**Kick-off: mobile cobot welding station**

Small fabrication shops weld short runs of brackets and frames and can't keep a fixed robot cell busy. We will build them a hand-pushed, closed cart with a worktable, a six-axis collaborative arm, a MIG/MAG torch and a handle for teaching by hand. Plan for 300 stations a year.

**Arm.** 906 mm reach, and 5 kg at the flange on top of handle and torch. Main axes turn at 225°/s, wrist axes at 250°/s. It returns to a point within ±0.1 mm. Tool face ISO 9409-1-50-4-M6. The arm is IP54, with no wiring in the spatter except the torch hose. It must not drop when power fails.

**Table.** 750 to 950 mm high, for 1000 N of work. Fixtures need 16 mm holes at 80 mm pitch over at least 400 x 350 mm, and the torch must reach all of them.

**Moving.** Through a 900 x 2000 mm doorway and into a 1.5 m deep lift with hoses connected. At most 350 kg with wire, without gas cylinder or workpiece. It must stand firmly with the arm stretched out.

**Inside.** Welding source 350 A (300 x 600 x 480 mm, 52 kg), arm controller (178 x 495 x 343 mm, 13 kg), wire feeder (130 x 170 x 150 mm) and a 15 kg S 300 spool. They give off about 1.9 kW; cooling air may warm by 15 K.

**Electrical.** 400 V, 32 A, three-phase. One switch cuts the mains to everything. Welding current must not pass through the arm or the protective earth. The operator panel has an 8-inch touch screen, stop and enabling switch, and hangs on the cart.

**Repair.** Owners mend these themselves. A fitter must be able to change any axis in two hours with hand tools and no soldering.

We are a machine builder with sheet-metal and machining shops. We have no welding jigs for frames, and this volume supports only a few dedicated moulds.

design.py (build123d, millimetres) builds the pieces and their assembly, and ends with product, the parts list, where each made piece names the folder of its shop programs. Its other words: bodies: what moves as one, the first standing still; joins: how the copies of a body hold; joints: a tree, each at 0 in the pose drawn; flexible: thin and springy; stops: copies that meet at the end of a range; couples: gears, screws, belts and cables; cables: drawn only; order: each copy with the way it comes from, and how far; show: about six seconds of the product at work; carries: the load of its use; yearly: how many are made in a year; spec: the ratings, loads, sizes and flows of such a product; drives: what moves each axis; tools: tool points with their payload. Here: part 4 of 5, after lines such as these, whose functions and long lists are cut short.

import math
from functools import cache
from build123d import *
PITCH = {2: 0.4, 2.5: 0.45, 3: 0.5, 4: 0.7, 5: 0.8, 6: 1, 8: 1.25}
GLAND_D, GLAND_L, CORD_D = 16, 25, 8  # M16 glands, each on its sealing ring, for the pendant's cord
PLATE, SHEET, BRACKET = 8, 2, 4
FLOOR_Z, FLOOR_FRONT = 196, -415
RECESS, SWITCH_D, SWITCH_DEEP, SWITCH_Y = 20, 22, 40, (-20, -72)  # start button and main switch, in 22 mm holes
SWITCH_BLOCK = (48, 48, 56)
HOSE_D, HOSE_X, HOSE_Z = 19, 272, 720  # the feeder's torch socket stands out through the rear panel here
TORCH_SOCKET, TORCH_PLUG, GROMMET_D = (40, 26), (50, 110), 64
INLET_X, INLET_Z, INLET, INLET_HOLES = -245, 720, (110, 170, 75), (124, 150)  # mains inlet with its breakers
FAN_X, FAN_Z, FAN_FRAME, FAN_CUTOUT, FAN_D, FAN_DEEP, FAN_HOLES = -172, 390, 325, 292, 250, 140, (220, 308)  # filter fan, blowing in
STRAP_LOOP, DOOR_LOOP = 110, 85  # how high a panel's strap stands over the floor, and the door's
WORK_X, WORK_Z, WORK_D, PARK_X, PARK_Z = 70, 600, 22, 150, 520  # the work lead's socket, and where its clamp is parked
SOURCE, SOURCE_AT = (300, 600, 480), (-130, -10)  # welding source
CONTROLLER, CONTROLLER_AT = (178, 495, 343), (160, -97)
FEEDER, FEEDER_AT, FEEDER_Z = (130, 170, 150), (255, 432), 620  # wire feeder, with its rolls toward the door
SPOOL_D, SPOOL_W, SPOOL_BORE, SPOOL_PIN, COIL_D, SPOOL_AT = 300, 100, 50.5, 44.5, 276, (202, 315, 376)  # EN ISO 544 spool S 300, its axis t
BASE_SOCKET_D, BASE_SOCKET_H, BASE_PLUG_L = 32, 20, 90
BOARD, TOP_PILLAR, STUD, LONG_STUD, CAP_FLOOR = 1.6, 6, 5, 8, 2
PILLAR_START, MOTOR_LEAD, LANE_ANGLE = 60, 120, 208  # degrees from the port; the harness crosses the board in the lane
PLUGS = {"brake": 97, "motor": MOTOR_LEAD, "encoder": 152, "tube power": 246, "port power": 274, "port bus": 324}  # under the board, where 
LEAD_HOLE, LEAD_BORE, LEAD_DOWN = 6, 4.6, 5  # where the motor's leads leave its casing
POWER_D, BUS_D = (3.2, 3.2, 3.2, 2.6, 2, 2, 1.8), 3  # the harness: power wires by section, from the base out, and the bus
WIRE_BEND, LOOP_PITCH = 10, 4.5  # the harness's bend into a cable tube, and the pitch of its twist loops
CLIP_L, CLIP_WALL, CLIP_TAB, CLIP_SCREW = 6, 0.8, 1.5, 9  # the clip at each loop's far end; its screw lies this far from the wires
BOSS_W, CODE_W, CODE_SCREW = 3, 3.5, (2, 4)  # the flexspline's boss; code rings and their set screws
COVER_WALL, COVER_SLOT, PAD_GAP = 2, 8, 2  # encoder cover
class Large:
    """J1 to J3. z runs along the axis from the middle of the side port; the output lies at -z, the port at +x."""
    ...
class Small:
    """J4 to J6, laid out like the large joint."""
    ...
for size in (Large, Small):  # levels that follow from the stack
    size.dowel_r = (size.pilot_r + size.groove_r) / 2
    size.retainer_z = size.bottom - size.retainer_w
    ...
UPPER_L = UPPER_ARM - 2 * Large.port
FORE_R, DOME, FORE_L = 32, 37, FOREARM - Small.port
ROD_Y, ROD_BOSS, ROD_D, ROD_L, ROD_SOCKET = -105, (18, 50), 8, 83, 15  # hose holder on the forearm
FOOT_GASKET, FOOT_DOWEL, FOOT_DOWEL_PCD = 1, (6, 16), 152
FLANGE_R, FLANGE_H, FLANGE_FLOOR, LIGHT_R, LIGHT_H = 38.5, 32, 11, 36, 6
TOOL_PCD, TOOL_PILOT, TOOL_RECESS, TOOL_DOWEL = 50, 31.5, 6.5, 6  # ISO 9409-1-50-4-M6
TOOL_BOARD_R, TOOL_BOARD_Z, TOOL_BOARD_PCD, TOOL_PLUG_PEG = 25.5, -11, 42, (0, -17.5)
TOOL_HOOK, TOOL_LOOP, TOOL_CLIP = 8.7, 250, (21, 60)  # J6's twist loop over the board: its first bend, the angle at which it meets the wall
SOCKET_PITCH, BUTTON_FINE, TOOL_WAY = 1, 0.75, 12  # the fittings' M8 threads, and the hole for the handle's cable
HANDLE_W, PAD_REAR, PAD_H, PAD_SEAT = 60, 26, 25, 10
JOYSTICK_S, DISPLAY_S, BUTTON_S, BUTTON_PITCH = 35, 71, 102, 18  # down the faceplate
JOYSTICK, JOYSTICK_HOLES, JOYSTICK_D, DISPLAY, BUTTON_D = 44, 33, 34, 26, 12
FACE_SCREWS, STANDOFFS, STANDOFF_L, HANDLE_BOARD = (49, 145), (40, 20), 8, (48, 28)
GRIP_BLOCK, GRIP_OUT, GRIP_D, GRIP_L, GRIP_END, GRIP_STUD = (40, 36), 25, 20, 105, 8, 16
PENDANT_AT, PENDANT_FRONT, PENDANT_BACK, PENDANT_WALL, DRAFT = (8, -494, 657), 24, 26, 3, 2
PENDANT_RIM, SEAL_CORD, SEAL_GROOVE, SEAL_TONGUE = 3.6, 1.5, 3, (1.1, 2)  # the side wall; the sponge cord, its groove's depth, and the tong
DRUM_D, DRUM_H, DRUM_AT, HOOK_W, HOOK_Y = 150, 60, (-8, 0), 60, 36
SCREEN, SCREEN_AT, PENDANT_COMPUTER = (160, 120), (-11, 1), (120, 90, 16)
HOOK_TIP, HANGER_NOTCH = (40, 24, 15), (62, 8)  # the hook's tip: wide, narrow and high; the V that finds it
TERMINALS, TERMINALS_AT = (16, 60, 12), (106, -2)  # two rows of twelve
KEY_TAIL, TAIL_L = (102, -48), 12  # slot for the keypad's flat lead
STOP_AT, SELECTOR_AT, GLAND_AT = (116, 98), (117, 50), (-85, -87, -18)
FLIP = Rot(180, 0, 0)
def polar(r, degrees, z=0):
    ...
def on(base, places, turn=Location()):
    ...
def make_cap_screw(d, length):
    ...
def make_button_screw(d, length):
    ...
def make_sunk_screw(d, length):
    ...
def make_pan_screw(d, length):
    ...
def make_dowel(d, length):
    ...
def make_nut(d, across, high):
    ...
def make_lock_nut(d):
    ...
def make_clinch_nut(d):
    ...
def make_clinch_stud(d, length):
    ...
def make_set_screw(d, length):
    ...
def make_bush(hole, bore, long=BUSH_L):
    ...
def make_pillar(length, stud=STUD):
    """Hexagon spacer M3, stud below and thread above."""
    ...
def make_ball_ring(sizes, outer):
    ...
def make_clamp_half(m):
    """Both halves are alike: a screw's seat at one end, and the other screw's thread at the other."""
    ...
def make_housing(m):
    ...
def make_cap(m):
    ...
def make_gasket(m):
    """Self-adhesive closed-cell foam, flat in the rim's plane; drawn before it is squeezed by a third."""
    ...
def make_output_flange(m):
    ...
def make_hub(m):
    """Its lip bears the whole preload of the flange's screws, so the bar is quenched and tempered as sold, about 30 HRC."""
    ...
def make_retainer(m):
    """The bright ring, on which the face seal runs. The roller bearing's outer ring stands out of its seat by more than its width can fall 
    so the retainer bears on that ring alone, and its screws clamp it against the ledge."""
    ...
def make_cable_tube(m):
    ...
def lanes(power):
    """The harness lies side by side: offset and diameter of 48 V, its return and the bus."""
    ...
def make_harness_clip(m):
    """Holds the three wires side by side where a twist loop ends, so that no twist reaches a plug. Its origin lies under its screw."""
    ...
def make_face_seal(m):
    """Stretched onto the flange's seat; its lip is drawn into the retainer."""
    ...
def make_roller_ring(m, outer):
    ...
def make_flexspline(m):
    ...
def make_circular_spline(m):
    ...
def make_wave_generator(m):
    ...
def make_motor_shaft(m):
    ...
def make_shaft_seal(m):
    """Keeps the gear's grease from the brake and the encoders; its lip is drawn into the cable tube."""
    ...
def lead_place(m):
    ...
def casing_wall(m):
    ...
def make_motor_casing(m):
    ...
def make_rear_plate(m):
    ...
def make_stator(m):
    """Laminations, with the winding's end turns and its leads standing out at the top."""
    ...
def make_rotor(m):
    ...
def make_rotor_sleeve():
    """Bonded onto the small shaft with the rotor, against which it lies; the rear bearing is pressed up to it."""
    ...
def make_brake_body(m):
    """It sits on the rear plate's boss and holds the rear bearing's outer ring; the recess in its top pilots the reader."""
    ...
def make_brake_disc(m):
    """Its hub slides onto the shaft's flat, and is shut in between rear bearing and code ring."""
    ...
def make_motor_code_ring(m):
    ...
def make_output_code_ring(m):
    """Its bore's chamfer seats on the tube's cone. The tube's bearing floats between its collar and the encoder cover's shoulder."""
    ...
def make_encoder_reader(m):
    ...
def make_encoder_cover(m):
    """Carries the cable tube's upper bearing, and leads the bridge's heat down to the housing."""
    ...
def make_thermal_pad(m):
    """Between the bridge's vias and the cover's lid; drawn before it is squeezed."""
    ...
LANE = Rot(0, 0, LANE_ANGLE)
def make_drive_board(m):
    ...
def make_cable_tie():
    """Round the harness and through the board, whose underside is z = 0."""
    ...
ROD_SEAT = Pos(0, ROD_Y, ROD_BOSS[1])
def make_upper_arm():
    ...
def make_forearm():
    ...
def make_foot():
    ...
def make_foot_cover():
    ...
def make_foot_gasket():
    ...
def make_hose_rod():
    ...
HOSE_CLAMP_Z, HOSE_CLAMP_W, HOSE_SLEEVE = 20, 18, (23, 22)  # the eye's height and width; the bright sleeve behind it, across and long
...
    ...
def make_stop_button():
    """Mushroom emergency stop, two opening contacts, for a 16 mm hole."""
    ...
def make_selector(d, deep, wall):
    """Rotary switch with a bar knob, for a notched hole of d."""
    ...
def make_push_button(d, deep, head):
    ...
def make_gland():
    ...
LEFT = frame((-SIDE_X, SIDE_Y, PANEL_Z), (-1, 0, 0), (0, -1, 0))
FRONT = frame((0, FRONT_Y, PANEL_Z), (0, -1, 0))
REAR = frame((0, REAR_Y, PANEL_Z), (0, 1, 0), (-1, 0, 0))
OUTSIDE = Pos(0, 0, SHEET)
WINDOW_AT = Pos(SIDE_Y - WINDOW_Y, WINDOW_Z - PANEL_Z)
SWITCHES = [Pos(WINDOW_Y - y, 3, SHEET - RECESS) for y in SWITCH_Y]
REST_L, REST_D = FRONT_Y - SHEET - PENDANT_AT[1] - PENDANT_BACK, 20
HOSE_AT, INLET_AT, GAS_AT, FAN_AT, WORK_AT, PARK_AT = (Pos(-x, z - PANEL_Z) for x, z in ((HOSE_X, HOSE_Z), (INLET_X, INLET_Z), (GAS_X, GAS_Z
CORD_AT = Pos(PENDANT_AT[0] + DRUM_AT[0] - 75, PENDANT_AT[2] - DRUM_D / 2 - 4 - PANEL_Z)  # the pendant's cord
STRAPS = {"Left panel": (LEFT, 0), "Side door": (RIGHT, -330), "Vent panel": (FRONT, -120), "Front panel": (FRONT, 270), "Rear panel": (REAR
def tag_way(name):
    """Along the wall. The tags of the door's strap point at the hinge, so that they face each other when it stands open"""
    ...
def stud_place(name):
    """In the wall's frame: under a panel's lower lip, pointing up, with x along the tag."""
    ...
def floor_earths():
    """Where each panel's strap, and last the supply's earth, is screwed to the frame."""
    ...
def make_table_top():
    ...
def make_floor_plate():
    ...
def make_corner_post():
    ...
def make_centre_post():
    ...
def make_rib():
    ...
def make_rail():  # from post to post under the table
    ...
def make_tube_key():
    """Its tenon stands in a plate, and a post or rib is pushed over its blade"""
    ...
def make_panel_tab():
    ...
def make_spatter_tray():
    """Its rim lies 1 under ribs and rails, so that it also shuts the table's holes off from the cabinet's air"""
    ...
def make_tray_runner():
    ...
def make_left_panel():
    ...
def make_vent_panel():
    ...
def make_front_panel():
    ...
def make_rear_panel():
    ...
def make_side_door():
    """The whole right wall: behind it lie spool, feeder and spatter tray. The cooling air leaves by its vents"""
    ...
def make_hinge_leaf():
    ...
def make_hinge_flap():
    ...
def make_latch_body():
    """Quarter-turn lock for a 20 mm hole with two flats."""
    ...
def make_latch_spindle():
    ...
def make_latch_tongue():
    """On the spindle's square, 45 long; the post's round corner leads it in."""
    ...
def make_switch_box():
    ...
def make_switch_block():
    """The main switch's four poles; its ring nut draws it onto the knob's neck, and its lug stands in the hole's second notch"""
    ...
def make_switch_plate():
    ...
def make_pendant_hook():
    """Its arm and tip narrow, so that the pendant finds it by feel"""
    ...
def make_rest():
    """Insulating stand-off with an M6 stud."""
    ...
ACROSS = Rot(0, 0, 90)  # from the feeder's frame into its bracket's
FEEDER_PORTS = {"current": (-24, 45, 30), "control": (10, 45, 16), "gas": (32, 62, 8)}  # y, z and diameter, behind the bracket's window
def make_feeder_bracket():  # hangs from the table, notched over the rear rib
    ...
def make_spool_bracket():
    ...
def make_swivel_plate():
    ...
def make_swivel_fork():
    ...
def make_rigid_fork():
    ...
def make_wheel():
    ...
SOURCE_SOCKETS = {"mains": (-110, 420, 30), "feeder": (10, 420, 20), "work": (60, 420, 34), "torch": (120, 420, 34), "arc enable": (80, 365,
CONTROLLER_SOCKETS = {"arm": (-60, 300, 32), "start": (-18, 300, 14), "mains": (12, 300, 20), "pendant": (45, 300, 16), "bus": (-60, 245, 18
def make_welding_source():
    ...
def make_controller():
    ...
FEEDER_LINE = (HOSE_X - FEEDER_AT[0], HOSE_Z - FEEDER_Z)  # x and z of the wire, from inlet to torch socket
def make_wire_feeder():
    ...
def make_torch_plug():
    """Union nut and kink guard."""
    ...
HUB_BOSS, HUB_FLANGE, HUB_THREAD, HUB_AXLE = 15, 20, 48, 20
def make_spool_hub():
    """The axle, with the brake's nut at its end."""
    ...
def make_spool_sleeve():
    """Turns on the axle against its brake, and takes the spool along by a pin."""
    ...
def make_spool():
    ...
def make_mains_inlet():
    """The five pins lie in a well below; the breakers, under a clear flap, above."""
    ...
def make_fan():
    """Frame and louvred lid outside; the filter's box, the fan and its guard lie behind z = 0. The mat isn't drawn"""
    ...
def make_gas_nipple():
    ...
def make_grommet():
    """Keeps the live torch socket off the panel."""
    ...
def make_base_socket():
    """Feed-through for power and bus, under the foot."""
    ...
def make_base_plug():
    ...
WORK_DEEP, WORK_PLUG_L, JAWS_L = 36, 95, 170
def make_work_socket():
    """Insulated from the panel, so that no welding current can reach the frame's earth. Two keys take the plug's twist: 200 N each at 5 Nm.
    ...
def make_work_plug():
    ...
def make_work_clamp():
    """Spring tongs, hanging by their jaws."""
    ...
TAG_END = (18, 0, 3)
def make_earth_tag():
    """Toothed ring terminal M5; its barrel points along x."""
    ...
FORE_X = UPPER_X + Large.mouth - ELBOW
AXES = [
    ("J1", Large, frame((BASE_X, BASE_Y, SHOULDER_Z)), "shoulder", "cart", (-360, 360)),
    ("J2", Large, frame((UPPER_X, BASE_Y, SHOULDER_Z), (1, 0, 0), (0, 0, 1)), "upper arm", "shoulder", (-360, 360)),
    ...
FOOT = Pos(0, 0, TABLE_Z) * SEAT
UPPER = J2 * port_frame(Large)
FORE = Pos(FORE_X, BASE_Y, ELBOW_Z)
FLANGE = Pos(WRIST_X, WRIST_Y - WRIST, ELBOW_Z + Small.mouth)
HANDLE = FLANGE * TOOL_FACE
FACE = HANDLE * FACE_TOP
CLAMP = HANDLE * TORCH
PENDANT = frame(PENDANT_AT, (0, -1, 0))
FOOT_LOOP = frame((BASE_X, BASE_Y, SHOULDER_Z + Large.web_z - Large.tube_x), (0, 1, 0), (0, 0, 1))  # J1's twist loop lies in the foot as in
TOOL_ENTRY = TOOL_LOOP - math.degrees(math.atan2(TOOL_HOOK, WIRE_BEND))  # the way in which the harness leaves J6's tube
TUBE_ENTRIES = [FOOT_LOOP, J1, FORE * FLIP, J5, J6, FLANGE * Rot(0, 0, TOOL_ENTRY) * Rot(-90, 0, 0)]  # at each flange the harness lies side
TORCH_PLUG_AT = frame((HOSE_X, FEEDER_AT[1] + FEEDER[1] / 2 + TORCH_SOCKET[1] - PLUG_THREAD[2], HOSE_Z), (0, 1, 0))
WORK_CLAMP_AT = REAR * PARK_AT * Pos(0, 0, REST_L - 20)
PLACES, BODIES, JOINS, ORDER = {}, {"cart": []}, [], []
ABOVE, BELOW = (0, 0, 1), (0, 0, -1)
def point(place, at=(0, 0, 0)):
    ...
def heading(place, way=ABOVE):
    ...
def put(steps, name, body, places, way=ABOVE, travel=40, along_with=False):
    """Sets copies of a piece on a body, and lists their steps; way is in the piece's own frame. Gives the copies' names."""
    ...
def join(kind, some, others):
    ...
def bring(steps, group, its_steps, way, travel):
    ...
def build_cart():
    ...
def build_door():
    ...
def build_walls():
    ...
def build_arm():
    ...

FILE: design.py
def build_tool():
    put(ORDER, "Handle body", "tool", HANDLE, BELOW)
    put(ORDER, "Handle screw", "tool", on(HANDLE * Pos(0, 0, -PAD_SEAT), TOOL_BOLTS, FLIP))
    face, back = [], FACE * Pos(0, 0, -SHEET)
    plate = put(face, "Faceplate", "tool", FACE)
    join("press", plate, put(face, "Standoff", "tool", on(FACE, STANDOFF_PLACES, FLIP), BELOW) + put(face, "Joystick nut", "tool", on(back, JOYSTICK_SCREWS, FLIP)))
    put(face, "Joystick", "tool", FACE * Pos(0, -JOYSTICK_S, 0))
    put(face, "Joystick screw", "tool", on(FACE * Pos(0, 0, 4), JOYSTICK_SCREWS), travel=20)
    put(face, "Handle button", "tool", on(FACE, BUTTONS))
    put(face, "Button nut", "tool", on(back, BUTTONS, FLIP))
    join("glue", plate, put(face, "Handle display", "tool", back * Pos(0, -DISPLAY_S, 0), BELOW))
    put(face, "Handle board", "tool", FACE * Pos(0, -DISPLAY_S, -STANDOFF_L) * FLIP)
    put(face, "Board screw", "tool", on(FACE * Pos(0, 0, -STANDOFF_L - BOARD), STANDOFF_PLACES, FLIP), travel=20)
    bring(ORDER, "faceplate", face, heading(FACE), 30)
    put(ORDER, "Faceplate screw", "tool", on(FACE, FACE_SCREW_PLACES), travel=15)
    put(ORDER, "Grip block", "tool", CLAMP, (-1, 0, 0))
    put(ORDER, "Grip screw", "tool", on(CLAMP, side_holes(-1), Pos(0, 0, GRIP_BLOCK[0] - 6)), travel=60)
    put(ORDER, "Grip", "tool", CLAMP * GRIP_AT, travel=20)
    holder = []
    clamp, liner = put(holder, "Torch clamp", "tool", CLAMP), put(holder, "Torch liner", "tool", CLAMP)
    join("clamp", clamp + put(holder, "Torch", "tool", CLAMP, BELOW, 200), liner)
    put(holder, "Torch neck", "tool", CLAMP, along_with=True)
    put(holder, "Gas nozzle", "tool", CLAMP * NOZZLE, along_with=True)
    put(holder, "Pinch screw", "tool", on(CLAMP, PINCH_SCREWS))
    bring(ORDER, "torch", holder, heading(CLAMP), 20)
    put(ORDER, "Release screw", "tool", CLAMP * RELEASE * Pos(0, 0, -RELEASE_SEAT), travel=30)


def build_pendant():
    steps, face, back = [], PENDANT * Pos(0, 0, PENDANT_FRONT), []
    front = put(steps, "Pendant front", "cart", PENDANT)
    join("glue", front, put(steps, "Pendant screen", "cart", face * Pos(*SCREEN_AT, -PENDANT_WALL), BELOW))
    join("glue", front, put(steps, "Pendant terminals", "cart", face * Pos(*TERMINALS_AT, -PENDANT_WALL), BELOW))
    join("glue", front, mat := put(steps, "Key mat", "cart", face))
    join("glue", mat, put(steps, "Key overlay", "cart", face * Pos(0, 0, 0.4)))
    put(steps, "Stop button", "cart", face * Pos(*STOP_AT))
    put(steps, "Mode selector", "cart", face * Pos(*SELECTOR_AT))
    put(steps, "Pendant nut", "cart", [face * Pos(*at, -PENDANT_WALL) * FLIP for at in (STOP_AT, SELECTOR_AT)])
    put(steps, "Pendant seal", "cart", PENDANT, BELOW)
    put(back, "Pendant back", "cart", PENDANT)
    put(back, "Gland", "cart", PENDANT * GLAND)
    put(back, "Gland nut", "cart", PENDANT * GLAND * Pos(0, 0, -PENDANT_RIM) * FLIP, travel=10)
    hanger = put(back, "Pendant hanger", "cart", PENDANT * HANGER_AT, BELOW)
    put(back, "Hanger screw", "cart", on(PENDANT * HANGER_AT * Pos(0, 0, -SHEET), HANGER_SCREWS, FLIP), travel=20)
    put(back, "Enabling switch", "cart", PENDANT * ENABLE)
    put(back, "Brake release", "cart", PENDANT * BRAKE_RELEASE)
    put(back, "Pendant nut", "cart", on(PENDANT, [ENABLE, BRAKE_RELEASE], Pos(0, 0, -PENDANT_WALL) * FLIP))
    bring(steps, "pendant back", back, heading(PENDANT, BELOW), 40)
    put(steps, "Pendant screw", "cart", on(PENDANT * Pos(0, 0, -PENDANT_WALL), BOSS_PLACES, FLIP), travel=50)
    ORDER.extend([{"group": "pendant", "steps": steps}, {"put": ["@pendant"], "path": [[0, 0, HOOK_TIP[2] + HANGER_NOTCH[1] + 4], [0, -170, 0]]}])
    join("rests", hanger, ["Pendant hook-1"])


build_cart()
build_door()
build_walls()
build_arm()
build_tool()
build_pendant()

# ---------------------------------------------------------------- Cables
# Rails
#   400 V 3~ 32 A: mains inlet -> four-pole main switch, which makes everything dead -> the inlet's breaker C32 -> welding source, 18 kVA.
#   230 V 10 A: one phase behind the main switch -> the inlet's RCBO C10 -> fan and controller.
#   Earth: inlet -> frame, on a screw of its own; a strap from the frame to each panel and to the door; source and controller through their cords.
#     A monitor on the inlet's incoming earth, which all of these share, tells the safety unit when welding current strays into it.
#   48 V, 30 A and 63 A for 2 s: controller's servo contactor -> base plug and socket -> J1 ... J6 -> tool board, from board to board. That is J1 to J3
#     at their peak together, and the controller plans within it, and within 1000 W from the mains while the arc burns. 4 mm2 as far as J3, 2.5 mm2 to J4; behind J4's 20 A fuse 1.5 mm2. Its return is never switched.
#     From J6 to the tool board and its 1 A fuse it is 0.75 mm2, crimped into that board's Micro-Fit plug.
#     At a port it ends in an XT60 or XT30; through a tube in that plug's contacts, singly: a pin for plus and a sleeve for the return, so that they can't be swapped.
#   36 V 1 A standby: the controller's backed-up supply, ahead of the contactor -> a core of the bus cable -> every board. On each, two diodes feed logic and brake
#     from the higher of the two rails. With the contactor open it carries all logic, encoders and the handle (12 W), and one brake (14 W).
#   12 V and 3.3 V: made on each drive board behind the diodes, for gate drivers, both processors and encoders.
#   5 V 0.5 A: tool board, behind the diodes -> light ring, handle board, joystick, display and buttons.
#   24 V 0.5 A: tool board, from the 48 V behind its 1 A fuse -> resettable fuse -> tool socket, with two inputs and two low-side outputs for 24 V.
#   24 V: controller -> pendant's terminals -> its computer. The cord has 20 cores, each on a terminal of its own: stop button 4, enabling switch 4,
#     mode selector 4, brake release 2, the computer's supply 2 and its Ethernet 4.
# Stops, in two channels through the controller's safety unit; each also ends the arc, by the arc enable lead
#   Enabling switch let go or pressed through: the drives ramp down and hold, the contactor stays in, and teaching goes on when it is pressed again.
#   Stop button, or no standstill within 0.5 s: the drives ramp down, then the enable line falls, the brakes close and the contactor opens. The boards stay alive,
#     and the start button pulls the contactor in again.
#   Elbow, forearm or wrist within 100 mm of the cart, or any part of the arm pressing too hard: the drives ramp down and hold.
#   Welding current in the inlet's earth: the arc ends.
#   Brake release, held with the contactor open: lifts the brake of the joint that is chosen on the screen; its bridge shorts the motor, so that it gives way slowly.
#   Welding circuit, 350 A in 50 mm2, insulated from frame and earth: source -> feeder -> torch plug -> hose -> torch; work -> work clamp -> plug and socket -> source.
#   Wire and gas: spool -> conduit -> feeder, and nipple -> the feeder's valve; both go on through the hose. The source powers the feeder.
# In each joint the motor leads go to the board's three-phase bridge, the brake leads to its low-side switch (chopped to 24 V),
# and the reader's lead, with both encoders and their turn counter, to the SPI ports of its two processors. The code rings are magnets, and have no leads.
# From the tie on a board to the clip beyond its tube each wire is free for at least 500 mm at J1, 440 at J2, 580 at J3, 370 at J4 and J5, and 200 at J6.
# Its fine-stranded wires lie loose, side by side. At the end of a range they are sheared by 2.4% at most, less than a 9 mm robot cable at its 360 degrees a metre.
LINES = ((-1, "#b3261e rubber"), (1, "black rubber"), (0, "#2f7d3a rubber"))  # 48 V, its return and the bus: the pole in the plug, and the colour
SIGNAL_H, MOTOR_PLUG_H, BUS_TURN = 7, 16, 45
SOCKET_H = 10.5
CORD_TURNS, STRAP_D, WELD_D = 5, 4.5, 14
YELLOW_GREEN = "#b5c42a rubber"


def signal_r(m):
    """Of the small plugs under a drive board."""
    return m.plug_r - 2


def bus_plug(m):
    """On top of a drive board, beside the lane: its mouth, with x pointing in."""
    return LANE * Pos(m.tie_r + 9, 6.5) * Rot(0, 0, BUS_TURN)


def via(body, place, at, way):
    return [body, point(place, at), heading(place, way)]


def back(run):
    return [[body, at, [-v for v in way]] for body, at, way in run[::-1]]


def cable(d, finish, *through):
    return {"d": d, "finish": finish, "through": list(through)}


def round_axis(body, at, r, angle, z, way):
    """A station in a joint, with its direction as (outward, along the circle, up)."""
    return via(body, at * Rot(0, 0, angle), (r, 0, z), way)


def along(body, place, points, first, last):
    """Stations through the points, with the directions at both ends."""
    ways = [first, *[(Vector(b) - Vector(a)).normalized() for a, b in zip(points, points[2:])], last]
    return [via(body, place, at, way) for at, way in zip(points, ways)]


def hook(m, lane, x):
    """Half a turn from the clip's level down to the port's axis, and the bend into the next cable tube; x: where it starts."""
    r, end = m.hook_r + lane, m.tube_x - WIRE_BEND
    turn = [(x + (end - x) * (1 - polar(1, 180 * (n / 6) ** 1.2)[0]) / 2, WIRE_BEND + polar(r, 30 * n)[1], m.hook_r + polar(r, 30 * n)[0]) for n in range(7)]
    return turn + [(m.tube_x - polar(WIRE_BEND, 30 * n)[0], WIRE_BEND - polar(WIRE_BEND, 30 * n)[1], -lane) for n in (1, 2, 3)]


def twist_loop(m, lane, turns):
    """From the clip, loosely round the port's axis and into the next cable tube."""
    r, middle = m.loop_r + lane, m.clip_z - m.loop_r
    coil = [(m.clip_r + LOOP_PITCH * n / 12, CLIP_L / 2 + polar(r, 30 * n)[1], middle + polar(r, 30 * n)[0]) for n in range(12 * turns + 1)]
    return coil + hook(m, lane, coil[-1][0])


def port_run(k, lane, pole, turns):
    """From the plug under joint k's board, down and round the motor to the clip, and out through the port."""
    _, m, at, body, _, _ = AXES[k]
    r, angle, high = (m.plug_r, PLUGS["port power"] + math.degrees(pole * m.pole / m.plug_r), m.plug_h) if pole else (signal_r(m), PLUGS["port bus"], SIGNAL_H)
    level = m.clip_z + lane
    plug = [round_axis(body, at, r, angle, m.board_z - down, BELOW) for down in ((SOCKET_H, high) if pole else (high,))]
    return [*plug, round_axis(body, at, m.clip_r, angle, level + WIRE_BEND, BELOW), round_axis(body, at, m.clip_r, angle + math.degrees(WIRE_BEND / m.clip_r), level, (0, 1, 0)),
            via(body, at, (m.clip_r, -CLIP_L / 2, level), (0, 1, 0)), *along(body, at, twist_loop(m, lane, turns), (0, 1, 0), (1, 0, 0))]


def foot_run(lane):
    """From the base socket, which grips the wires, through J1's twist loop."""
    m, socket_x = Large, point(FOOT_LOOP.inverse() * FOOT, (0, 0, BASE_SOCKET_H))[0]
    rise = [(socket_x + m.tube_x - x, -y, z) for x, y, z in hook(m, lane, socket_x + m.tube_x - m.clip_r)]
    return along("cart", FOOT_LOOP, rise[::-1] + twist_loop(m, lane, m.loop_turns), (1, 0, 0), (1, 0, 0))


def tool_run(lane, pole):
    """From J6's tube out to the flange's wall, round it to the clip, and on to the tool board's plugs."""
    entry, (clip_r, clip_angle), plug_z = FLANGE * Rot(0, 0, TOOL_ENTRY), TOOL_CLIP, TOOL_BOARD_Z + BOARD + 2.7
    wall, sweep, hub = math.hypot(WIRE_BEND, TOOL_HOOK) + TOOL_HOOK + lane, clip_angle + 360 - TOOL_LOOP, Pos(WIRE_BEND, TOOL_HOOK)
    run = [round_axis("tool", entry * hub, TOOL_HOOK + lane, angle, TOOL_LOOP_Z, (0, 1, 0)) for angle in (-90, -25, TOOL_LOOP - TOOL_ENTRY)]
    run += [round_axis("tool", FLANGE, wall + (clip_r + lane - wall) * n / 4, TOOL_LOOP + sweep * n / 4, TOOL_LOOP_Z, (0, 1, 0)) for n in range(1, 5)]
    if pole:
        turn = (clip_r + lane) / 3 - pole
        return run + [via("tool", FLANGE, (1.5 * pole, y, z), (0, -1, 0)) for y, z in ((0.87 * (clip_r + lane - turn), TOOL_LOOP_Z + 1 + pole), (1, TOOL_LOOP_Z - 0.5), (-9, plug_z))]
    half = (clip_r + lane) / 2
    return run + [round_axis("tool", FLANGE, 2 * half, angle, TOOL_LOOP_Z, (0, 1, 0)) for angle in (120, 180)] + [
        via("tool", FLANGE, (-half - 2, -half + 2, plug_z + 0.5), (1, 0, 0)), via("tool", FLANGE, (-4, -2, plug_z), (0.5, 1, 0)), via("tool", FLANGE, (0, half, plug_z), (0, 1, 0))]


def tube_run(k, lane, pole, d):
    """Up joint k's cable tube from the flange, and under the tie on the board; the power wires go on over its edge, and loop up to their contacts."""
    _, m, at, body, output, _ = AXES[k]
    level, bend = m.board_z + BOARD + 0.1 + BUS_D / 2, 3 * max(d, BUS_D) + 0.5
    start = math.degrees(math.atan2(*heading(at.inverse() * TUBE_ENTRIES[k], BELOW)[1::-1]))
    twist = (LANE_ANGLE + 90 - start + 180) % 360 - 180
    run = [via(output, at, polar(lane, start, z), ABOVE) for z in (m.web_z, m.hub_z + 1)]
    run += [via(body, at, polar(lane, start + twist * n / 4, m.web_z + (m.board_z - m.web_z) * n / 5), ABOVE) for n in (1, 2, 3)]
    run += [via(body, at * LANE, (-0.8, lane, level - bend), ABOVE), via(body, at * LANE, (bend - 0.8, lane, level), (1, 0, 0)), via(body, at * LANE, (m.tie_r + 1, lane, level), (1, 0, 0))]
    if not pole:
        return run + [via(body, at * bus_plug(m), (0, 0, level + 0.5), (1, 0, 0))]
    bend, low, angle = 3 * d + 0.5, m.board_z - m.plug_h, PLUGS["tube power"] - math.degrees(pole * m.pole / m.plug_r)
    drop = LANE_ANGLE + math.degrees(lane / m.plug_r)
    level += d / 3
    return run + [via(body, at * LANE, (m.plug_r - bend, lane, level), (1, 0, 0)), via(body, at * LANE, (m.plug_r, lane, level - bend), BELOW), via(body, at * LANE, (m.plug_r, lane, low), BELOW),
                  round_axis(body, at, m.plug_r + 1.5, (drop + angle) / 2, low - math.radians(angle - drop) * m.plug_r / 2, (0, 1, 0)), *[round_axis(body, at, m.plug_r, angle, z, ABOVE) for z in (low, m.board_z - SOCKET_H)]]


def harness(section, pole, finish):
    """One wire of one of the seven sections between base socket and tool board."""
    lane, d = lanes(POWER_D[section])[(-1, 1, 0).index(pole)]
    port, tube = lambda k, turns=0: port_run(k, lane, pole, turns), lambda k: tube_run(k, lane, pole, d)
    elbow = [via("forearm", FORE, (22, 0, lane), (-1, 0, 0)), via("forearm", FORE, (0, -22, lane), (0, -1, 0))]
    slack = [via("forearm", FORE, (x + polar(lane, 22.5 * n)[1], -FORE_L * n / 5, z + polar(lane, 22.5 * n)[0]), (0, -1, 0)) for n, (x, z) in enumerate(((-17, 0), (0, -17), (17, 0), (0, 17)), 1)]
    runs = [
        lambda: foot_run(lane)[:-1] + tube(0),
        lambda: port(0, Large.loop_turns)[:-1] + tube(1),
        lambda: port(1) + [via("upper arm", UPPER, (4 * lane, 0, UPPER_L / 2), ABOVE)] + back(port(2)),
        lambda: back(tube(2)) + elbow + slack + back(port(3)),
        lambda: back(port(4, Small.loop_turns)[:-1] + tube(3)),
        lambda: back(port(5, Small.loop_turns)[:-1] + tube(4)),
        lambda: back(tube(5)) + tool_run(lane, pole),
    ]
    return cable(d, finish, *runs[section]())


def joint_leads(k):
    _, m, at, body, _, _ = AXES[k]
    bend = 3 * m.lead_d

    def phase(n):
        lane, plug = at * lead_place(m) * Pos(polar(0.6 * m.lead_d, -120 * n)), at * Rot(0, 0, MOTOR_LEAD)
        return [via(body, lane, (0, 0, -casing_wall(m) - 2), ABOVE), via(body, lane, (0, 0, 0), ABOVE), via(body, lane, (bend, 0, bend), (1, 0, 0)), *[via(body, plug, (m.plug_r, 3.5 * n, m.board_z - down), ABOVE) for down in (MOTOR_PLUG_H, SOCKET_H)]]

    def through_slot(name, z):
        return [(at * Rot(0, 0, PLUGS[name]) * Rot(0, 0, 90), (0, -r, level), way) for r, level, way in ((m.brake_d / 2, z, (0, -1, 0)), (m.cover_bore / 2 + COVER_WALL, z, (0, -1, 0)), (signal_r(m), m.board_z - SIGNAL_H, ABOVE))]

    return [*[cable(m.lead_d, "#d9822b rubber", *phase(n)) for n in (-1, 0, 1)],
            *loom(2, 1, "#2b5fb3 rubber", body, *through_slot("brake", m.brake_top - 4)), *loom(1, 2, "grey rubber", body, *through_slot("encoder", m.brake_top + 1.8))]


def socket(sockets, sizes, at, name, way):
    x, z, _ = sockets[name]
    return via("cart", Pos(*at, FLOOR_Z), (x, sizes[1] / 2 + 8, z), (0, way, 0))


COMPUTER = PENDANT * Pos(*SCREEN_AT, PENDANT_FRONT - PENDANT_WALL - PENDANT_COMPUTER[2] + 4)


def loom(count, d, finish, body, *stations):
    """Wires side by side along x. stations: (place, point, direction)."""
    return [cable(d, finish, *[via(body, place, Vector(at) + ((k - (count - 1) / 2) * 1.1 * d, 0, 0), way) for place, at, way in stations]) for k in range(count)]


TERMINAL_FACE = PENDANT * Pos(*TERMINALS_AT, PENDANT_FRONT - PENDANT_WALL - TERMINALS[2])


def pendant_cables():
    """Three switches with four wires each, and the brake release with two, go to the terminals where the cord ends; six cores go on to the computer."""
    end = lambda y: (TERMINAL_FACE, (0, y, 0), ABOVE)
    return [
        *loom(4, 1.2, "#b3261e rubber", "cart", (PENDANT, (*STOP_AT, PENDANT_FRONT - 30), BELOW), (PENDANT, (113, 84, -19), (0, -1, 0)), (PENDANT, (106, 30, -19), (0, -1, 0)), end(14)),
        *loom(4, 1.2, "grey rubber", "cart", (PENDANT, (*SELECTOR_AT, PENDANT_FRONT - 26), BELOW), (PENDANT, (112, 36, -13), (-0.4, -1, 0)), end(24)),
        *loom(4, 1.2, "#d9822b rubber", "cart", (PENDANT * ENABLE * FLIP, (0, 0, 22), ABOVE), end(-8)),
        *loom(2, 1.2, "#2b5fb3 rubber", "cart", (PENDANT * BRAKE_RELEASE * FLIP * ACROSS, (0, 0, 22), ABOVE), (PENDANT * BRAKE_RELEASE * FLIP * ACROSS, (0, -5, 27), (0, -1, 0)),
              (TERMINAL_FACE * ACROSS, (4, 8, -8), (0, -1, 0)), (TERMINAL_FACE * ACROSS, (4, 0, 0), ABOVE)),
        cable(4, "grey rubber", via("cart", TERMINAL_FACE, (-TERMINALS[0] / 2, 2, 4), (-1, 0, 0)), via("cart", COMPUTER, (PENDANT_COMPUTER[0] / 2, 0, 0), (-1, 0, 0))),
        cable(0.3, "#d9822b plastic", via("cart", PENDANT, (*KEY_TAIL, PENDANT_FRONT - TAIL_L), BELOW), via("cart", PENDANT, (76, -44, 7), (-1, 0.1, 0)),
              via("cart", COMPUTER, (PENDANT_COMPUTER[0] / 2, -40, 0), (-1, 0, 0))),
    ]


def cord_coil():
    drum, pitch = PENDANT * Pos(*DRUM_AT), CORD_D + 0.2
    return [via("cart", drum, polar(DRUM_D / 2 + 4, 270 + 45 * k, DRUM_FLOOR + 9 + pitch * k / 8), polar(1, 45 * k)) for k in range(8 * CORD_TURNS - 1)]


def work_loops():
    """The work lead's spare length hangs over the rest, between the wall and the parked clamp."""
    r = 120
    ring_at = REAR * PARK_AT * Pos(0, (REST_D + WELD_D) / 2 + 0.5 - r)
    return [via("cart", ring_at, polar(r, -45 * k, 44.6 - 2.1 * k), polar(1, -45 * k - 90)) for k in range(1, 16)]


def earth_straps():
    """Each is long enough for its panel to be set down, or the door to open."""
    straps, floor = [], floor_earths()
    for (name, (wall, _)), screw in zip(STRAPS.items(), floor):
        body, loop = ("door", DOOR_LOOP) if name == "Side door" else ("cart", STRAP_LOOP)
        stud, reach, inward = wall * stud_place(name) * Pos(0, 0, SHEET), TAG_END[0] + 16, tag_way(name)
        straps.append(cable(STRAP_D, YELLOW_GREEN, via(body, stud, TAG_END, (1, 0, 0)), via(body, stud, (reach, 0, 20), ABOVE), via("cart", screw, (reach, -12 * inward, loop), (0, inward, 0)),
                            via("cart", screw, (reach, 3 * inward, 20), BELOW), via("cart", screw, TAG_END, (-1, 0, 0))))
    return straps


def cabinet_cables():
    here = lambda at, way: via("cart", Location(), at, way)
    source = lambda name, way=1: socket(SOURCE_SOCKETS, SOURCE, SOURCE_AT, name, way)
    controller = lambda name, way=1: socket(CONTROLLER_SOCKETS, CONTROLLER, CONTROLLER_AT, name, way)
    switch = lambda side: via("cart", LEFT * WINDOW_AT * SWITCHES[1], (0, side * SWITCH_BLOCK[1] / 2, -SHEET - SWITCH_BLOCK[2] / 2), (0, -1, 0))
    inlet = lambda x, y, way=BELOW: via("cart", REAR * OUTSIDE * INLET_AT, (x, y, -INLET[2]), way)
    feeder = lambda name: via("cart", Pos(*FEEDER_AT, FEEDER_Z), (-FEEDER[0] / 2 - 8, *FEEDER_PORTS[name][:2]), east)
    work = lambda z, way: via("cart", REAR * OUTSIDE * WORK_AT, (0, 0, z), way)
    east, west, fore, aft, bend = (1, 0, 0), (-1, 0, 0), (0, -1, 0), (0, 1, 0), 3 * CORD_D + 1
    return [
        cable(16, "black rubber", inlet(35, 20), here((-316, 300, 735), fore), here((-316, -10, 725), fore), switch(1)),
        cable(16, "black rubber", switch(-1), here((-316, -10, 545), aft), here((-316, 230, 590), (0, 1, 0.6)), inlet(35, -25, ABOVE)),
        cable(16, "black rubber", inlet(0, -60), source("mains", -1)),
        cable(STRAP_D, YELLOW_GREEN, inlet(42, -72), here((-280, 355, 540), BELOW), here((-258, 340, 235), BELOW), via("cart", floor_earths()[-1], TAG_END, west)),
        cable(5, "black rubber", inlet(-35, -70), here((-190, 415, 600), BELOW), via("cart", REAR * OUTSIDE * FAN_AT, (0, FAN_D / 2, 40 - FAN_DEEP), (0, -1, 0))),
        cable(8, "black rubber", inlet(-35, 40), here((-130, 385, 750), east), here((90, 335, 730), (1, -0.8, -0.3)), here((172, 215, 560), BELOW), controller("mains", -1)),
        cable(5, "grey rubber", inlet(-20, 55), here((-130, 385, 765), east), here((95, 342, 745), (1, -0.8, -0.3)), here((190, 225, 560), BELOW), controller("earth monitor", -1)),
        cable(4, "grey rubber", via("cart", LEFT * WINDOW_AT * SWITCHES[0] * OUTSIDE, (0, 0, -SWITCH_DEEP), BELOW), here((-290, -20, 660), ABOVE), here((-250, -10, 695), east), here((40, 40, 692), (1, 0.5, -0.1)),
              here((125, 150, 600), (0.3, 1, -0.6)), here((142, 200, 535), BELOW), controller("start", -1)),
        cable(14, "black rubber", controller("arm"), here((100, 235, 580), ABOVE), here((25, 295, 700), west), via("cart", FOOT, (0, 0, -BASE_PLUG_L), ABOVE)),
        cable(6, "#5b3a9e rubber", controller("bus"), here((60, 300, 480), (-0.4, 1, 0.5)), here((5, 350, 530), (-0.4, 0, 1)), source("bus", -1)),
        cable(6, "#d9822b rubber", controller("arc enable"), here((95, 315, 455), (-0.8, 1, 0.2)), here((-25, 352, 510), (-0.6, 0, 1)), source("arc enable", -1)),
        cable(WELD_D, "#b3261e rubber", source("torch"), here((85, 405, 660), east), feeder("current")),
        cable(8, "grey rubber", source("feeder"), here((-20, 438, 665), east), feeder("control")),
        cable(WELD_D, "black rubber", source("work"), here((0, 405, 603), (1, 0.3, 0)), work(-WORK_DEEP, ABOVE)),
        cable(WELD_D, "black rubber", work(WORK_PLUG_L, ABOVE), here((WORK_X, 685, 520), BELOW), *work_loops(), here((14, 535, 400), BELOW), here((100, 578, 262), (1, 0.2, 0)),
              via("cart", WORK_CLAMP_AT, (-33, -JAWS_L, 0), (0, 1, 0))),
        cable(8, "#2b5fb3 rubber", via("cart", REAR * OUTSIDE * GAS_AT, (0, 0, -22), BELOW), feeder("gas")),
        cable(7, "white plastic", here((HOSE_X, SPOOL_AT[1] - COIL_D / 2 - 4, SPOOL_AT[2]), ABOVE), here((HOSE_X, 190, 620), (0, 0.4, 1)),
              via("cart", Pos(*FEEDER_AT, FEEDER_Z), (FEEDER_LINE[0], -FEEDER[1] / 2 - 8, FEEDER_LINE[1]), aft)),
        cable(CORD_D, "black rubber", controller("pendant"), here((205, 195, 540), ABOVE), here((190, 120, 600), (-0.4, -1, 0)), here((65, -150, 690), (-0.3, -1, 0.2)), here((-30, -300, 705), (-1, -0.8, 0)), here((-75, -343, 645), BELOW),
              via("cart", FRONT * CORD_AT, (0, 0, -8), ABOVE), via("cart", FRONT * CORD_AT, (0, 0, SHEET + GLAND_L), ABOVE), via("cart", FRONT * CORD_AT, (bend, 0, SHEET + GLAND_L + bend), east), *cord_coil(),
              *[via("cart", PENDANT * GLAND, at, way) for at, way in (((0, -2 * bend, GLAND_L), ABOVE), ((0, -bend, GLAND_L + bend), aft), ((0, 0, GLAND_L), BELOW), ((0, 0, -12), BELOW))],
              via("cart", PENDANT, (-52, -42, -15), east), via("cart", PENDANT, (78, -25, -16), east),
              via("cart", TERMINAL_FACE, (0, -23, 0), ABOVE)),
    ]

def tool_cables():
    board, under, down, up = -DISPLAY_S, -STANDOFF_L - BOARD - 3, (0, -1, 0), (0, 1, 0)
    fitting = lambda at, count, x, y: loom(count, 0.7, "#2b5fb3 rubber", "tool", (FLANGE * at, (0, 0, -10), BELOW), (FLANGE, (x, y, TOOL_BOARD_Z - 2), (0, -y / abs(y), 0.5)))
    return [
        *loom(2, 2, "grey rubber", "tool", (FLANGE, (0, 0, TOOL_BOARD_Z), BELOW), (HANDLE, (0, 0, -5), BELOW), (HANDLE * WIRE_WAY, (0, 0, -36), ABOVE), (HANDLE * WIRE_WAY, (0, 0, -12), ABOVE),
              (FACE, (0, -JOYSTICK_S, -17), down), (FACE, (-2, -JOYSTICK_S - 14, -15.5), (0, -1, 0.2)), (FACE, (-3, board + 12, under), down)),
        *loom(6, 0.8, "#2b5fb3 rubber", "tool", (FACE, (8, -JOYSTICK_S - 15, -10), (0, -1, -0.4)), (FACE, (8, board + 12, under), down)),
        *[wire for k, at in enumerate(BUTTONS) for wire in loom(2, 0.9, "#d9822b rubber", "tool", (FACE * at, (0, 0, -16), BELOW), (FACE * at, (0, 5, -20.5), up), (FACE, (2 * k - 7, board - 12, under), up))],
        cable(0.4, "#d9822b plastic", via("tool", FACE, (-DISPLAY / 2 - 1.5, board, -3.5), (-1, 0, 0)), via("tool", FACE, (-HANDLE_BOARD[0] / 2 - 1, board, -STANDOFF_L - 1), BELOW), via("tool", FACE, (-14, board, under), (1, 0, 0))),
        *fitting(SOCKET_FACE, 8, 0, -13), *fitting(TOOL_BUTTONS[0], 2, 1.3, 17), *fitting(TOOL_BUTTONS[1], 2, -1.3, 17),
    ]


def hose():
    free = lambda body, at, way: via(body, Location(), at, way)
    clamp = FORE * ROD_SEAT * Pos(0, 0, ROD_L + HOSE_CLAMP_Z)
    return cable(HOSE_D, "black rubber", via("cart", TORCH_PLUG_AT, (0, 0, TORCH_PLUG[1]), ABOVE), free("cart", (150, 790, 725), (-1, 0.15, 0.12)),
                 free("cart", (-28, 765, 915), (-0.3, 0.1, 1)), free("cart", (FORE_X, 735, 1255), (0, -0.35, 1)), free("upper arm", (FORE_X, 480, 1510), (0, -1, 0.5)),
                 via("forearm", clamp, (0, HOSE_CLAMP_W / 2 + HOSE_SLEEVE[1], 0), (0, -1, 0)), via("forearm", clamp, (0, -20, 0), (0, -1, 0)), free("forearm", (-36, -70, 1590), (0, -1, 0.2)), free("forearm", (-15, -305, 1660), (0.45, -1, 0)),
                 free("tool", (112, -394, 1545), (0.4, -0.15, -1)), via("tool", CLAMP, (0, 0, TORCH_TOP), BELOW))


CABLES = [hose(), *cabinet_cables(), *earth_straps(), *[harness(section, *line) for section in range(7) for line in LINES], *[lead for k in range(6) for lead in joint_leads(k)], *tool_cables(), *pendant_cables()]


def copies(name, piece):
    return [place * piece for place in PLACES[name]]


if __name__ == "__main__":
    assembly = Compound(children=[
        *copies("Floor plate", make_floor_plate()),  # Floor plate
        *copies("Corner post", make_corner_post()),  # Corner post
        *copies("Centre post", make_centre_post()),  # Centre post
        *copies("Table top", make_table_top()),  # Table top
        *copies("Rib", make_rib()),  # Rib
        *copies("Rail", make_rail()),  # Rail
        *copies("Left panel", make_left_panel()),  # Left panel
        *copies("Panel tab", make_panel_tab()),  # Panel tab
        *copies("Tube key", make_tube_key()),  # Tube key
        *copies("Vent panel", make_vent_panel()),  # Vent panel
        *copies("Front panel", make_front_panel()),  # Front panel
        *copies("Rear panel", make_rear_panel()),  # Rear panel
        *copies("Side door", make_side_door()),  # Side door
        *copies("Switch box", make_switch_box()),  # Switch box
        *copies("Switch plate", make_switch_plate()),  # Switch plate
        *copies("Spatter tray", make_spatter_tray()),  # Spatter tray
        *copies("Tray runner", make_tray_runner()),  # Tray runner
        *copies("Rest", make_rest()),  # Rest
        *copies("Rest nut", make_lock_nut(6)),  # Rest nut
        *copies("Pendant hook", make_pendant_hook()),  # Pendant hook
        *copies("Feeder bracket", make_feeder_bracket()),  # Feeder bracket
        *copies("Spool bracket", make_spool_bracket()),  # Spool bracket
        *copies("Swivel plate", make_swivel_plate()),  # Swivel plate
        *copies("Swivel fork", make_swivel_fork()),  # Swivel fork
        *copies("Swivel wheel", make_wheel()),  # Swivel wheel
        *copies("Rigid fork", make_rigid_fork()),  # Rigid fork
        *copies("Rigid wheel", make_wheel()),  # Rigid wheel
        *copies("Caster screw", make_button_screw(8, 12)),  # Caster screw
        *copies("Caster bolt", make_button_screw(8, 25)),  # Caster bolt
        *copies("Caster nut", make_lock_nut(8)),  # Caster nut
        *copies("Base socket", make_base_socket()),  # Base socket
        *copies("Base socket nut", make_nut(BASE_SOCKET_D, 38, 5)),  # Base socket nut
        *copies("Base plug", make_base_plug()),  # Base plug
        *copies("Work socket", make_work_socket()),  # Work socket
        *copies("Work socket nut", make_nut(WORK_D, 30, 5)),  # Work socket nut
        *copies("Work plug", make_work_plug()),  # Work plug
        *copies("Work clamp", make_work_clamp()),  # Work clamp
        *copies("Torch plug", make_torch_plug()),  # Torch plug
        *copies("Earth stud", make_clinch_stud(5, 10)),  # Earth stud
        *copies("Earth tag", make_earth_tag()),  # Earth tag
        *copies("Earth nut", make_lock_nut(5)),  # Earth nut
        *copies("Earth tag screw", make_button_screw(5, 8)),  # Earth tag screw
        *copies("Welding source", make_welding_source()),  # Welding source
        *copies("Controller", make_controller()),  # Controller
        *copies("Floor screw", make_cap_screw(6, 12)),  # Floor screw
        *copies("Wire feeder", make_wire_feeder()),  # Wire feeder
        *copies("Spool hub", make_spool_hub()),  # Spool hub
        *copies("Spool sleeve", make_spool_sleeve()),  # Spool sleeve
        *copies("Hub screw", make_cap_screw(8, 16)),  # Hub screw
        *copies("Wire spool", make_spool()),  # Wire spool
        *copies("Spool nut", make_nut(HUB_THREAD, 70, 12)),  # Spool nut
        *copies("Start button", make_push_button(SWITCH_D, SWITCH_DEEP, 36)),  # Start button
        *copies("Main switch", make_selector(SWITCH_D, 20, 2 * SHEET)),  # Main switch
        *copies("Switch block", make_switch_block()),  # Switch block
        *copies("Switch nut", make_nut(SWITCH_D, 27, 5)),  # Switch nut
        *copies("Gland", make_gland()),  # Gland
        *copies("Gland nut", make_nut(GLAND_D, 20, 4)),  # Gland nut
        *copies("Hose grommet", make_grommet()),  # Hose grommet
        *copies("Mains inlet", make_mains_inlet()),  # Mains inlet
        *copies("Fan", make_fan()),  # Fan
        *copies("Inlet screw", make_button_screw(4, 12)),  # Inlet screw
        *copies("Lock nut", make_lock_nut(4)),  # Lock nut
        *copies("Gas nipple", make_gas_nipple()),  # Gas nipple
        *copies("Nipple nut", make_nut(12, 17, 4)),  # Nipple nut
        *copies("Panel screw", make_button_screw(4, 8)),  # Panel screw
        *copies("Hinge leaf", make_hinge_leaf()),  # Hinge leaf
        *copies("Hinge flap", make_hinge_flap()),  # Hinge flap
        *copies("Hinge screw", make_button_screw(4, 10)),  # Hinge screw
        *copies("Latch body", make_latch_body()),  # Latch body
        *copies("Latch spindle", make_latch_spindle()),  # Latch spindle
        *copies("Latch tongue", make_latch_tongue()),  # Latch tongue
        *copies("Tongue screw", make_button_screw(4, 10)),  # Tongue screw
        *copies("Latch nut", make_nut(20, 24, 4)),  # Latch nut
        *copies("Foot", make_foot()),  # Foot
        *copies("Upper arm", make_upper_arm()),  # Upper arm
        *copies("Forearm", make_forearm()),  # Forearm
        *copies("Foot gasket", make_foot_gasket()),  # Foot gasket
        *copies("Foot cover", make_foot_cover()),  # Foot cover
        *copies("Cover screw", make_button_screw(3, 8)),  # Cover screw
        *copies("Foot earth screw", make_button_screw(4, 6)),  # Foot earth screw
        *copies("Foot screw", make_cap_screw(8, 25)),  # Foot screw
        *copies("Foot dowel", make_dowel(*FOOT_DOWEL)),  # Foot dowel
        *copies("Top pillar", make_pillar(TOP_PILLAR)),  # Top pillar
        *copies("Cap screw", make_button_screw(3, 6)),  # Cap screw
        *copies("Code ring screw", make_set_screw(*CODE_SCREW)),  # Code ring screw
        *copies("Cable tie", make_cable_tie()),  # Cable tie
        *copies("Clip screw", make_pan_screw(3, 6)),  # Clip screw
        *copies("Hose rod", make_hose_rod()),  # Hose rod
        *copies("Rod screw", make_set_screw(4, 5)),  # Rod screw
        *copies("Hose clamp", make_hose_clamp()),  # Hose clamp
        *copies("Hose sleeve", make_hose_sleeve()),  # Hose sleeve
        *copies("Tool flange", make_tool_flange()),  # Tool flange
        *copies("Handle cable seal", make_bush(TOOL_WAY, 4.4, FLANGE_FLOOR - TOOL_RECESS)),  # Handle cable seal
        *copies("Tool dowel", make_dowel(TOOL_DOWEL, 12)),  # Tool dowel
        *copies("Light ring", make_light_ring()),  # Light ring
        *copies("Tool socket", make_tool_socket()),  # Tool socket
        *copies("Tool button", make_tool_button()),  # Tool button
        *copies("Tool pillar", make_pillar(TOOL_BOARD_Z + FLANGE_H - FLANGE_FLOOR)),  # Tool pillar
        *copies("Tool board", make_tool_board()),  # Tool board
        *copies("Tool harness clip", make_tool_clip()),  # Tool harness clip
        *copies("Board screw", make_pan_screw(3, 5)),  # Board screw
        *copies("Handle body", make_handle_body()),  # Handle body
        *copies("Handle screw", make_cap_screw(6, 20)),  # Handle screw
        *copies("Faceplate", make_faceplate()),  # Faceplate
        *copies("Standoff", make_standoff()),  # Standoff
        *copies("Joystick", make_joystick()),  # Joystick
        *copies("Joystick screw", make_pan_screw(3, 8)),  # Joystick screw
        *copies("Joystick nut", make_clinch_nut(3)),  # Joystick nut
        *copies("Handle button", make_handle_button()),  # Handle button
        *copies("Button nut", make_nut(BUTTON_D, 14, 2)),  # Button nut
        *copies("Handle display", make_handle_display()),  # Handle display
        *copies("Handle board", make_handle_board()),  # Handle board
        *copies("Faceplate screw", make_pan_screw(3, 8)),  # Faceplate screw
        *copies("Grip block", make_grip_block()),  # Grip block
        *copies("Grip screw", make_cap_screw(5, 45)),  # Grip screw
        *copies("Grip", make_grip()),  # Grip
        *copies("Torch clamp", make_torch_clamp()),  # Torch clamp
        *copies("Torch liner", make_torch_liner()),  # Torch liner
        *copies("Torch", make_torch()),  # Torch
        *copies("Torch neck", make_torch_neck()),  # Torch neck
        *copies("Gas nozzle", make_gas_nozzle()),  # Gas nozzle
        *copies("Pinch screw", make_cap_screw(5, 20)),  # Pinch screw
        *copies("Release screw", make_cap_screw(6, 20)),  # Release screw
        *copies("Pendant front", make_pendant_front()),  # Pendant front
        *copies("Pendant back", make_pendant_back()),  # Pendant back
        *copies("Pendant seal", make_pendant_seal()),  # Pendant seal
        *copies("Pendant hanger", make_pendant_hanger()),  # Pendant hanger
        *copies("Hanger screw", make_pan_screw(2.9, 9.5)),  # Hanger screw
        *copies("Pendant screen", make_pendant_screen()),  # Pendant screen
        *copies("Pendant terminals", make_terminals()),  # Pendant terminals
        *copies("Key mat", make_key_mat()),  # Key mat
        *copies("Key overlay", make_key_overlay()),  # Key overlay
        *copies("Stop button", make_stop_button()),  # Stop button
        *copies("Mode selector", make_selector(16, 26, PENDANT_WALL)),  # Mode selector
        *copies("Enabling switch", make_push_button(16, 22, 20)),  # Enabling switch
        *copies("Brake release", make_push_button(16, 22, 14)),  # Brake release
        *copies("Pendant nut", make_nut(16, 19, 3)),  # Pendant nut
        *copies("Pendant screw", make_pan_screw(2.9, 13)),  # Pendant screw
        *copies("Large housing", make_housing(Large)),  # Large housing
        *copies("Large dowel", make_dowel(*Large.dowel)),  # Large dowel
        *copies("Large roller outer ring", make_roller_ring(Large, True)),  # Large roller outer ring
        *copies("Large roller inner ring", make_roller_ring(Large, False)),  # Large roller inner ring
        *copies("Large hub", make_hub(Large)),  # Large hub
        *copies("Large retainer", make_retainer(Large)),  # Large retainer
        *copies("Large retainer screw", make_sunk_screw(*Large.retainer_screw)),  # Large retainer screw
        *copies("Large flexspline", make_flexspline(Large)),  # Large flexspline
        *copies("Large output flange", make_output_flange(Large)),  # Large output flange
        *copies("Large cable tube", make_cable_tube(Large)),  # Large cable tube
        *copies("Large face seal", make_face_seal(Large)),  # Large face seal
        *copies("Large flexspline screw", make_cap_screw(*Large.boss_screw)),  # Large flexspline screw
        *copies("Large flange screw", make_cap_screw(*Large.flange_screw)),  # Large flange screw
        *copies("Large circular spline", make_circular_spline(Large)),  # Large circular spline
        *copies("Large cable guard", make_bush(Large.tube_bore, Large.guard_bore)),  # Large cable guard
        *copies("Large flange guard", make_bush(Large.tube_d, Large.guard_bore, Large.guard_l)),  # Large flange guard
        *copies("Large harness clip", make_harness_clip(Large)),  # Large harness clip
        *copies("Large motor shaft", make_motor_shaft(Large)),  # Large motor shaft
        *copies("Large shaft seal", make_shaft_seal(Large)),  # Large shaft seal
        *copies("Large wave generator", make_wave_generator(Large)),  # Large wave generator
        *copies("Large wave screw", make_cap_screw(*Large.wave_screw)),  # Large wave screw
        *copies("Large motor casing", make_motor_casing(Large)),  # Large motor casing
        *copies("Large front bearing outer", make_ball_ring(Large.front, True)),  # Large front bearing outer
        *copies("Large front bearing inner", make_ball_ring(Large.front, False)),  # Large front bearing inner
        *copies("Large lead bush", make_bush(LEAD_HOLE, LEAD_BORE, casing_wall(Large))),  # Large lead bush
        *copies("Large stator", make_stator(Large)),  # Large stator
        *copies("Large rotor", make_rotor(Large)),  # Large rotor
        *copies("Large rear plate", make_rear_plate(Large)),  # Large rear plate
        *copies("Large tie screw", make_cap_screw(*Large.tie_screw)),  # Large tie screw
        *copies("Large rear bearing outer", make_ball_ring(Large.rear, True)),  # Large rear bearing outer
        *copies("Large rear bearing inner", make_ball_ring(Large.rear, False)),  # Large rear bearing inner
        *copies("Large brake body", make_brake_body(Large)),  # Large brake body
        *copies("Large brake disc", make_brake_disc(Large)),  # Large brake disc
        *copies("Large motor code ring", make_motor_code_ring(Large)),  # Large motor code ring
        *copies("Large encoder reader", make_encoder_reader(Large)),  # Large encoder reader
        *copies("Large brake screw", make_cap_screw(*Large.brake_screw)),  # Large brake screw
        *copies("Large output code ring", make_output_code_ring(Large)),  # Large output code ring
        *copies("Large encoder cover", make_encoder_cover(Large)),  # Large encoder cover
        *copies("Large tube bearing outer", make_ball_ring(Large.tube_bearing, True)),  # Large tube bearing outer
        *copies("Large tube bearing inner", make_ball_ring(Large.tube_bearing, False)),  # Large tube bearing inner
        *copies("Large thermal pad", make_thermal_pad(Large)),  # Large thermal pad
        *copies("Large pillar", make_pillar(Large.pillar, LONG_STUD)),  # Large pillar
        *copies("Large drive board", make_drive_board(Large)),  # Large drive board
        *copies("Large clamp half", make_clamp_half(Large)),  # Large clamp half
        *copies("Large clamp screw", make_cap_screw(*Large.clamp_screw)),  # Large clamp screw
        *copies("Large gasket", make_gasket(Large)),  # Large gasket
        *copies("Large cap", make_cap(Large)),  # Large cap
        *copies("Small housing", make_housing(Small)),  # Small housing
        *copies("Small dowel", make_dowel(*Small.dowel)),  # Small dowel
        *copies("Small roller outer ring", make_roller_ring(Small, True)),  # Small roller outer ring
        *copies("Small roller inner ring", make_roller_ring(Small, False)),  # Small roller inner ring
        *copies("Small hub", make_hub(Small)),  # Small hub
        *copies("Small retainer", make_retainer(Small)),  # Small retainer
        *copies("Small retainer screw", make_sunk_screw(*Small.retainer_screw)),  # Small retainer screw
        *copies("Small flexspline", make_flexspline(Small)),  # Small flexspline
        *copies("Small output flange", make_output_flange(Small)),  # Small output flange
        *copies("Small cable tube", make_cable_tube(Small)),  # Small cable tube
        *copies("Small face seal", make_face_seal(Small)),  # Small face seal
        *copies("Small flexspline screw", make_cap_screw(*Small.boss_screw)),  # Small flexspline screw
        *copies("Small flange screw", make_cap_screw(*Small.flange_screw)),  # Small flange screw
        *copies("Small circular spline", make_circular_spline(Small)),  # Small circular spline
        *copies("Small cable guard", make_bush(Small.tube_bore, Small.guard_bore)),  # Small cable guard
        *copies("Small flange guard", make_bush(Small.tube_d, Small.guard_bore, Small.guard_l)),  # Small flange guard
        *copies("Small harness clip", make_harness_clip(Small)),  # Small harness clip
        *copies("Small motor shaft", make_motor_shaft(Small)),  # Small motor shaft
        *copies("Small shaft seal", make_shaft_seal(Small)),  # Small shaft seal
        *copies("Small wave generator", make_wave_generator(Small)),  # Small wave generator
        *copies("Small wave screw", make_cap_screw(*Small.wave_screw)),  # Small wave screw
        *copies("Small motor casing", make_motor_casing(Small)),  # Small motor casing
        *copies("Small front bearing outer", make_ball_ring(Small.front, True)),  # Small front bearing outer
        *copies("Small front bearing inner", make_ball_ring(Small.front, False)),  # Small front bearing inner
        *copies("Small lead bush", make_bush(LEAD_HOLE, LEAD_BORE, casing_wall(Small))),  # Small lead bush
        *copies("Small stator", make_stator(Small)),  # Small stator
        *copies("Small rotor", make_rotor(Small)),  # Small rotor
        *copies("Small rotor sleeve", make_rotor_sleeve()),  # Small rotor sleeve
        *copies("Small rear plate", make_rear_plate(Small)),  # Small rear plate
        *copies("Small tie screw", make_cap_screw(*Small.tie_screw)),  # Small tie screw
        *copies("Small rear bearing outer", make_ball_ring(Small.rear, True)),  # Small rear bearing outer
        *copies("Small rear bearing inner", make_ball_ring(Small.rear, False)),  # Small rear bearing inner
        *copies("Small brake body", make_brake_body(Small)),  # Small brake body
        *copies("Small brake disc", make_brake_disc(Small)),  # Small brake disc
        *copies("Small motor code ring", make_motor_code_ring(Small)),  # Small motor code ring
        *copies("Small encoder reader", make_encoder_reader(Small)),  # Small encoder reader
        *copies("Small brake screw", make_cap_screw(*Small.brake_screw)),  # Small brake screw
        *copies("Small output code ring", make_output_code_ring(Small)),  # Small output code ring
        *copies("Small encoder cover", make_encoder_cover(Small)),  # Small encoder cover
        *copies("Small tube bearing outer", make_ball_ring(Small.tube_bearing, True)),  # Small tube bearing outer
        *copies("Small tube bearing inner", make_ball_ring(Small.tube_bearing, False)),  # Small tube bearing inner
        *copies("Small thermal pad", make_thermal_pad(Small)),  # Small thermal pad
        *copies("Small pillar", make_pillar(Small.pillar, LONG_STUD)),  # Small pillar
        *copies("Small drive board", make_drive_board(Small)),  # Small drive board
        *copies("Small clamp half", make_clamp_half(Small)),  # Small clamp half
        *copies("Small clamp screw", make_cap_screw(*Small.clamp_screw)),  # Small clamp screw
        *copies("Small gasket", make_gasket(Small)),  # Small gasket
        *copies("Small cap", make_cap(Small)),  # Small cap
    ])

# ---------------------------------------------------------------- Product
STEEL, SHEET_STEEL, ALLOY, CASTING = "mild steel S235", "steel DC01", "aluminium 6061-T6", "aluminium A356"  # the castings are heat treated to T6
BLACK, GREY = "#141615 paint", "#3b3e43 paint"
SWIVEL_CASTER, RIGID_CASTER, LATCH = "swivel caster 150 with brake, 250 kg", "rigid caster 150, 250 kg", "quarter-turn lock 20 mm, opened by a key, with friction detent"
SPOOL_HUB, WORK_CONNECTOR, MACHINE_TORCH = "spool hub for S 300 with friction brake and steel threads", "insulated welding cable connector 35-50, 400 A, panel socket and plug", "MIG/MAG machine torch 500 A, 35 degree neck"


def made(name, material, finish, **words):
    return {name: {"folder": name.lower().replace(" ", "_"), "material": material, "finish": finish, **words}}


def unit(name, finish, material, grams, threads=()):
    return {"bought": name, "finish": finish, "material": material, "grams": grams, **({"threads": list(threads)} if threads else {})}


def thread(male, d, pitch, z0, z1, at=(0, 0)):
    return {"male": male, "d": d, "pitch": pitch, "from": [*at, z0], "to": [*at, z1]}


def tapped_at(places, d, depth):
    return [thread(False, d, PITCH[d], at.position.Z, at.position.Z + depth, point(at)[:2]) for at in places]


def pillar(length, stud=STUD):
    return unit(f"hexagon spacer M3x{length}, male-female", "nickel", "brass", round(0.21 * length, 1), [thread(True, 3, 0.5, 0, -stud), thread(False, 3, 0.5, length, length - STUD)])
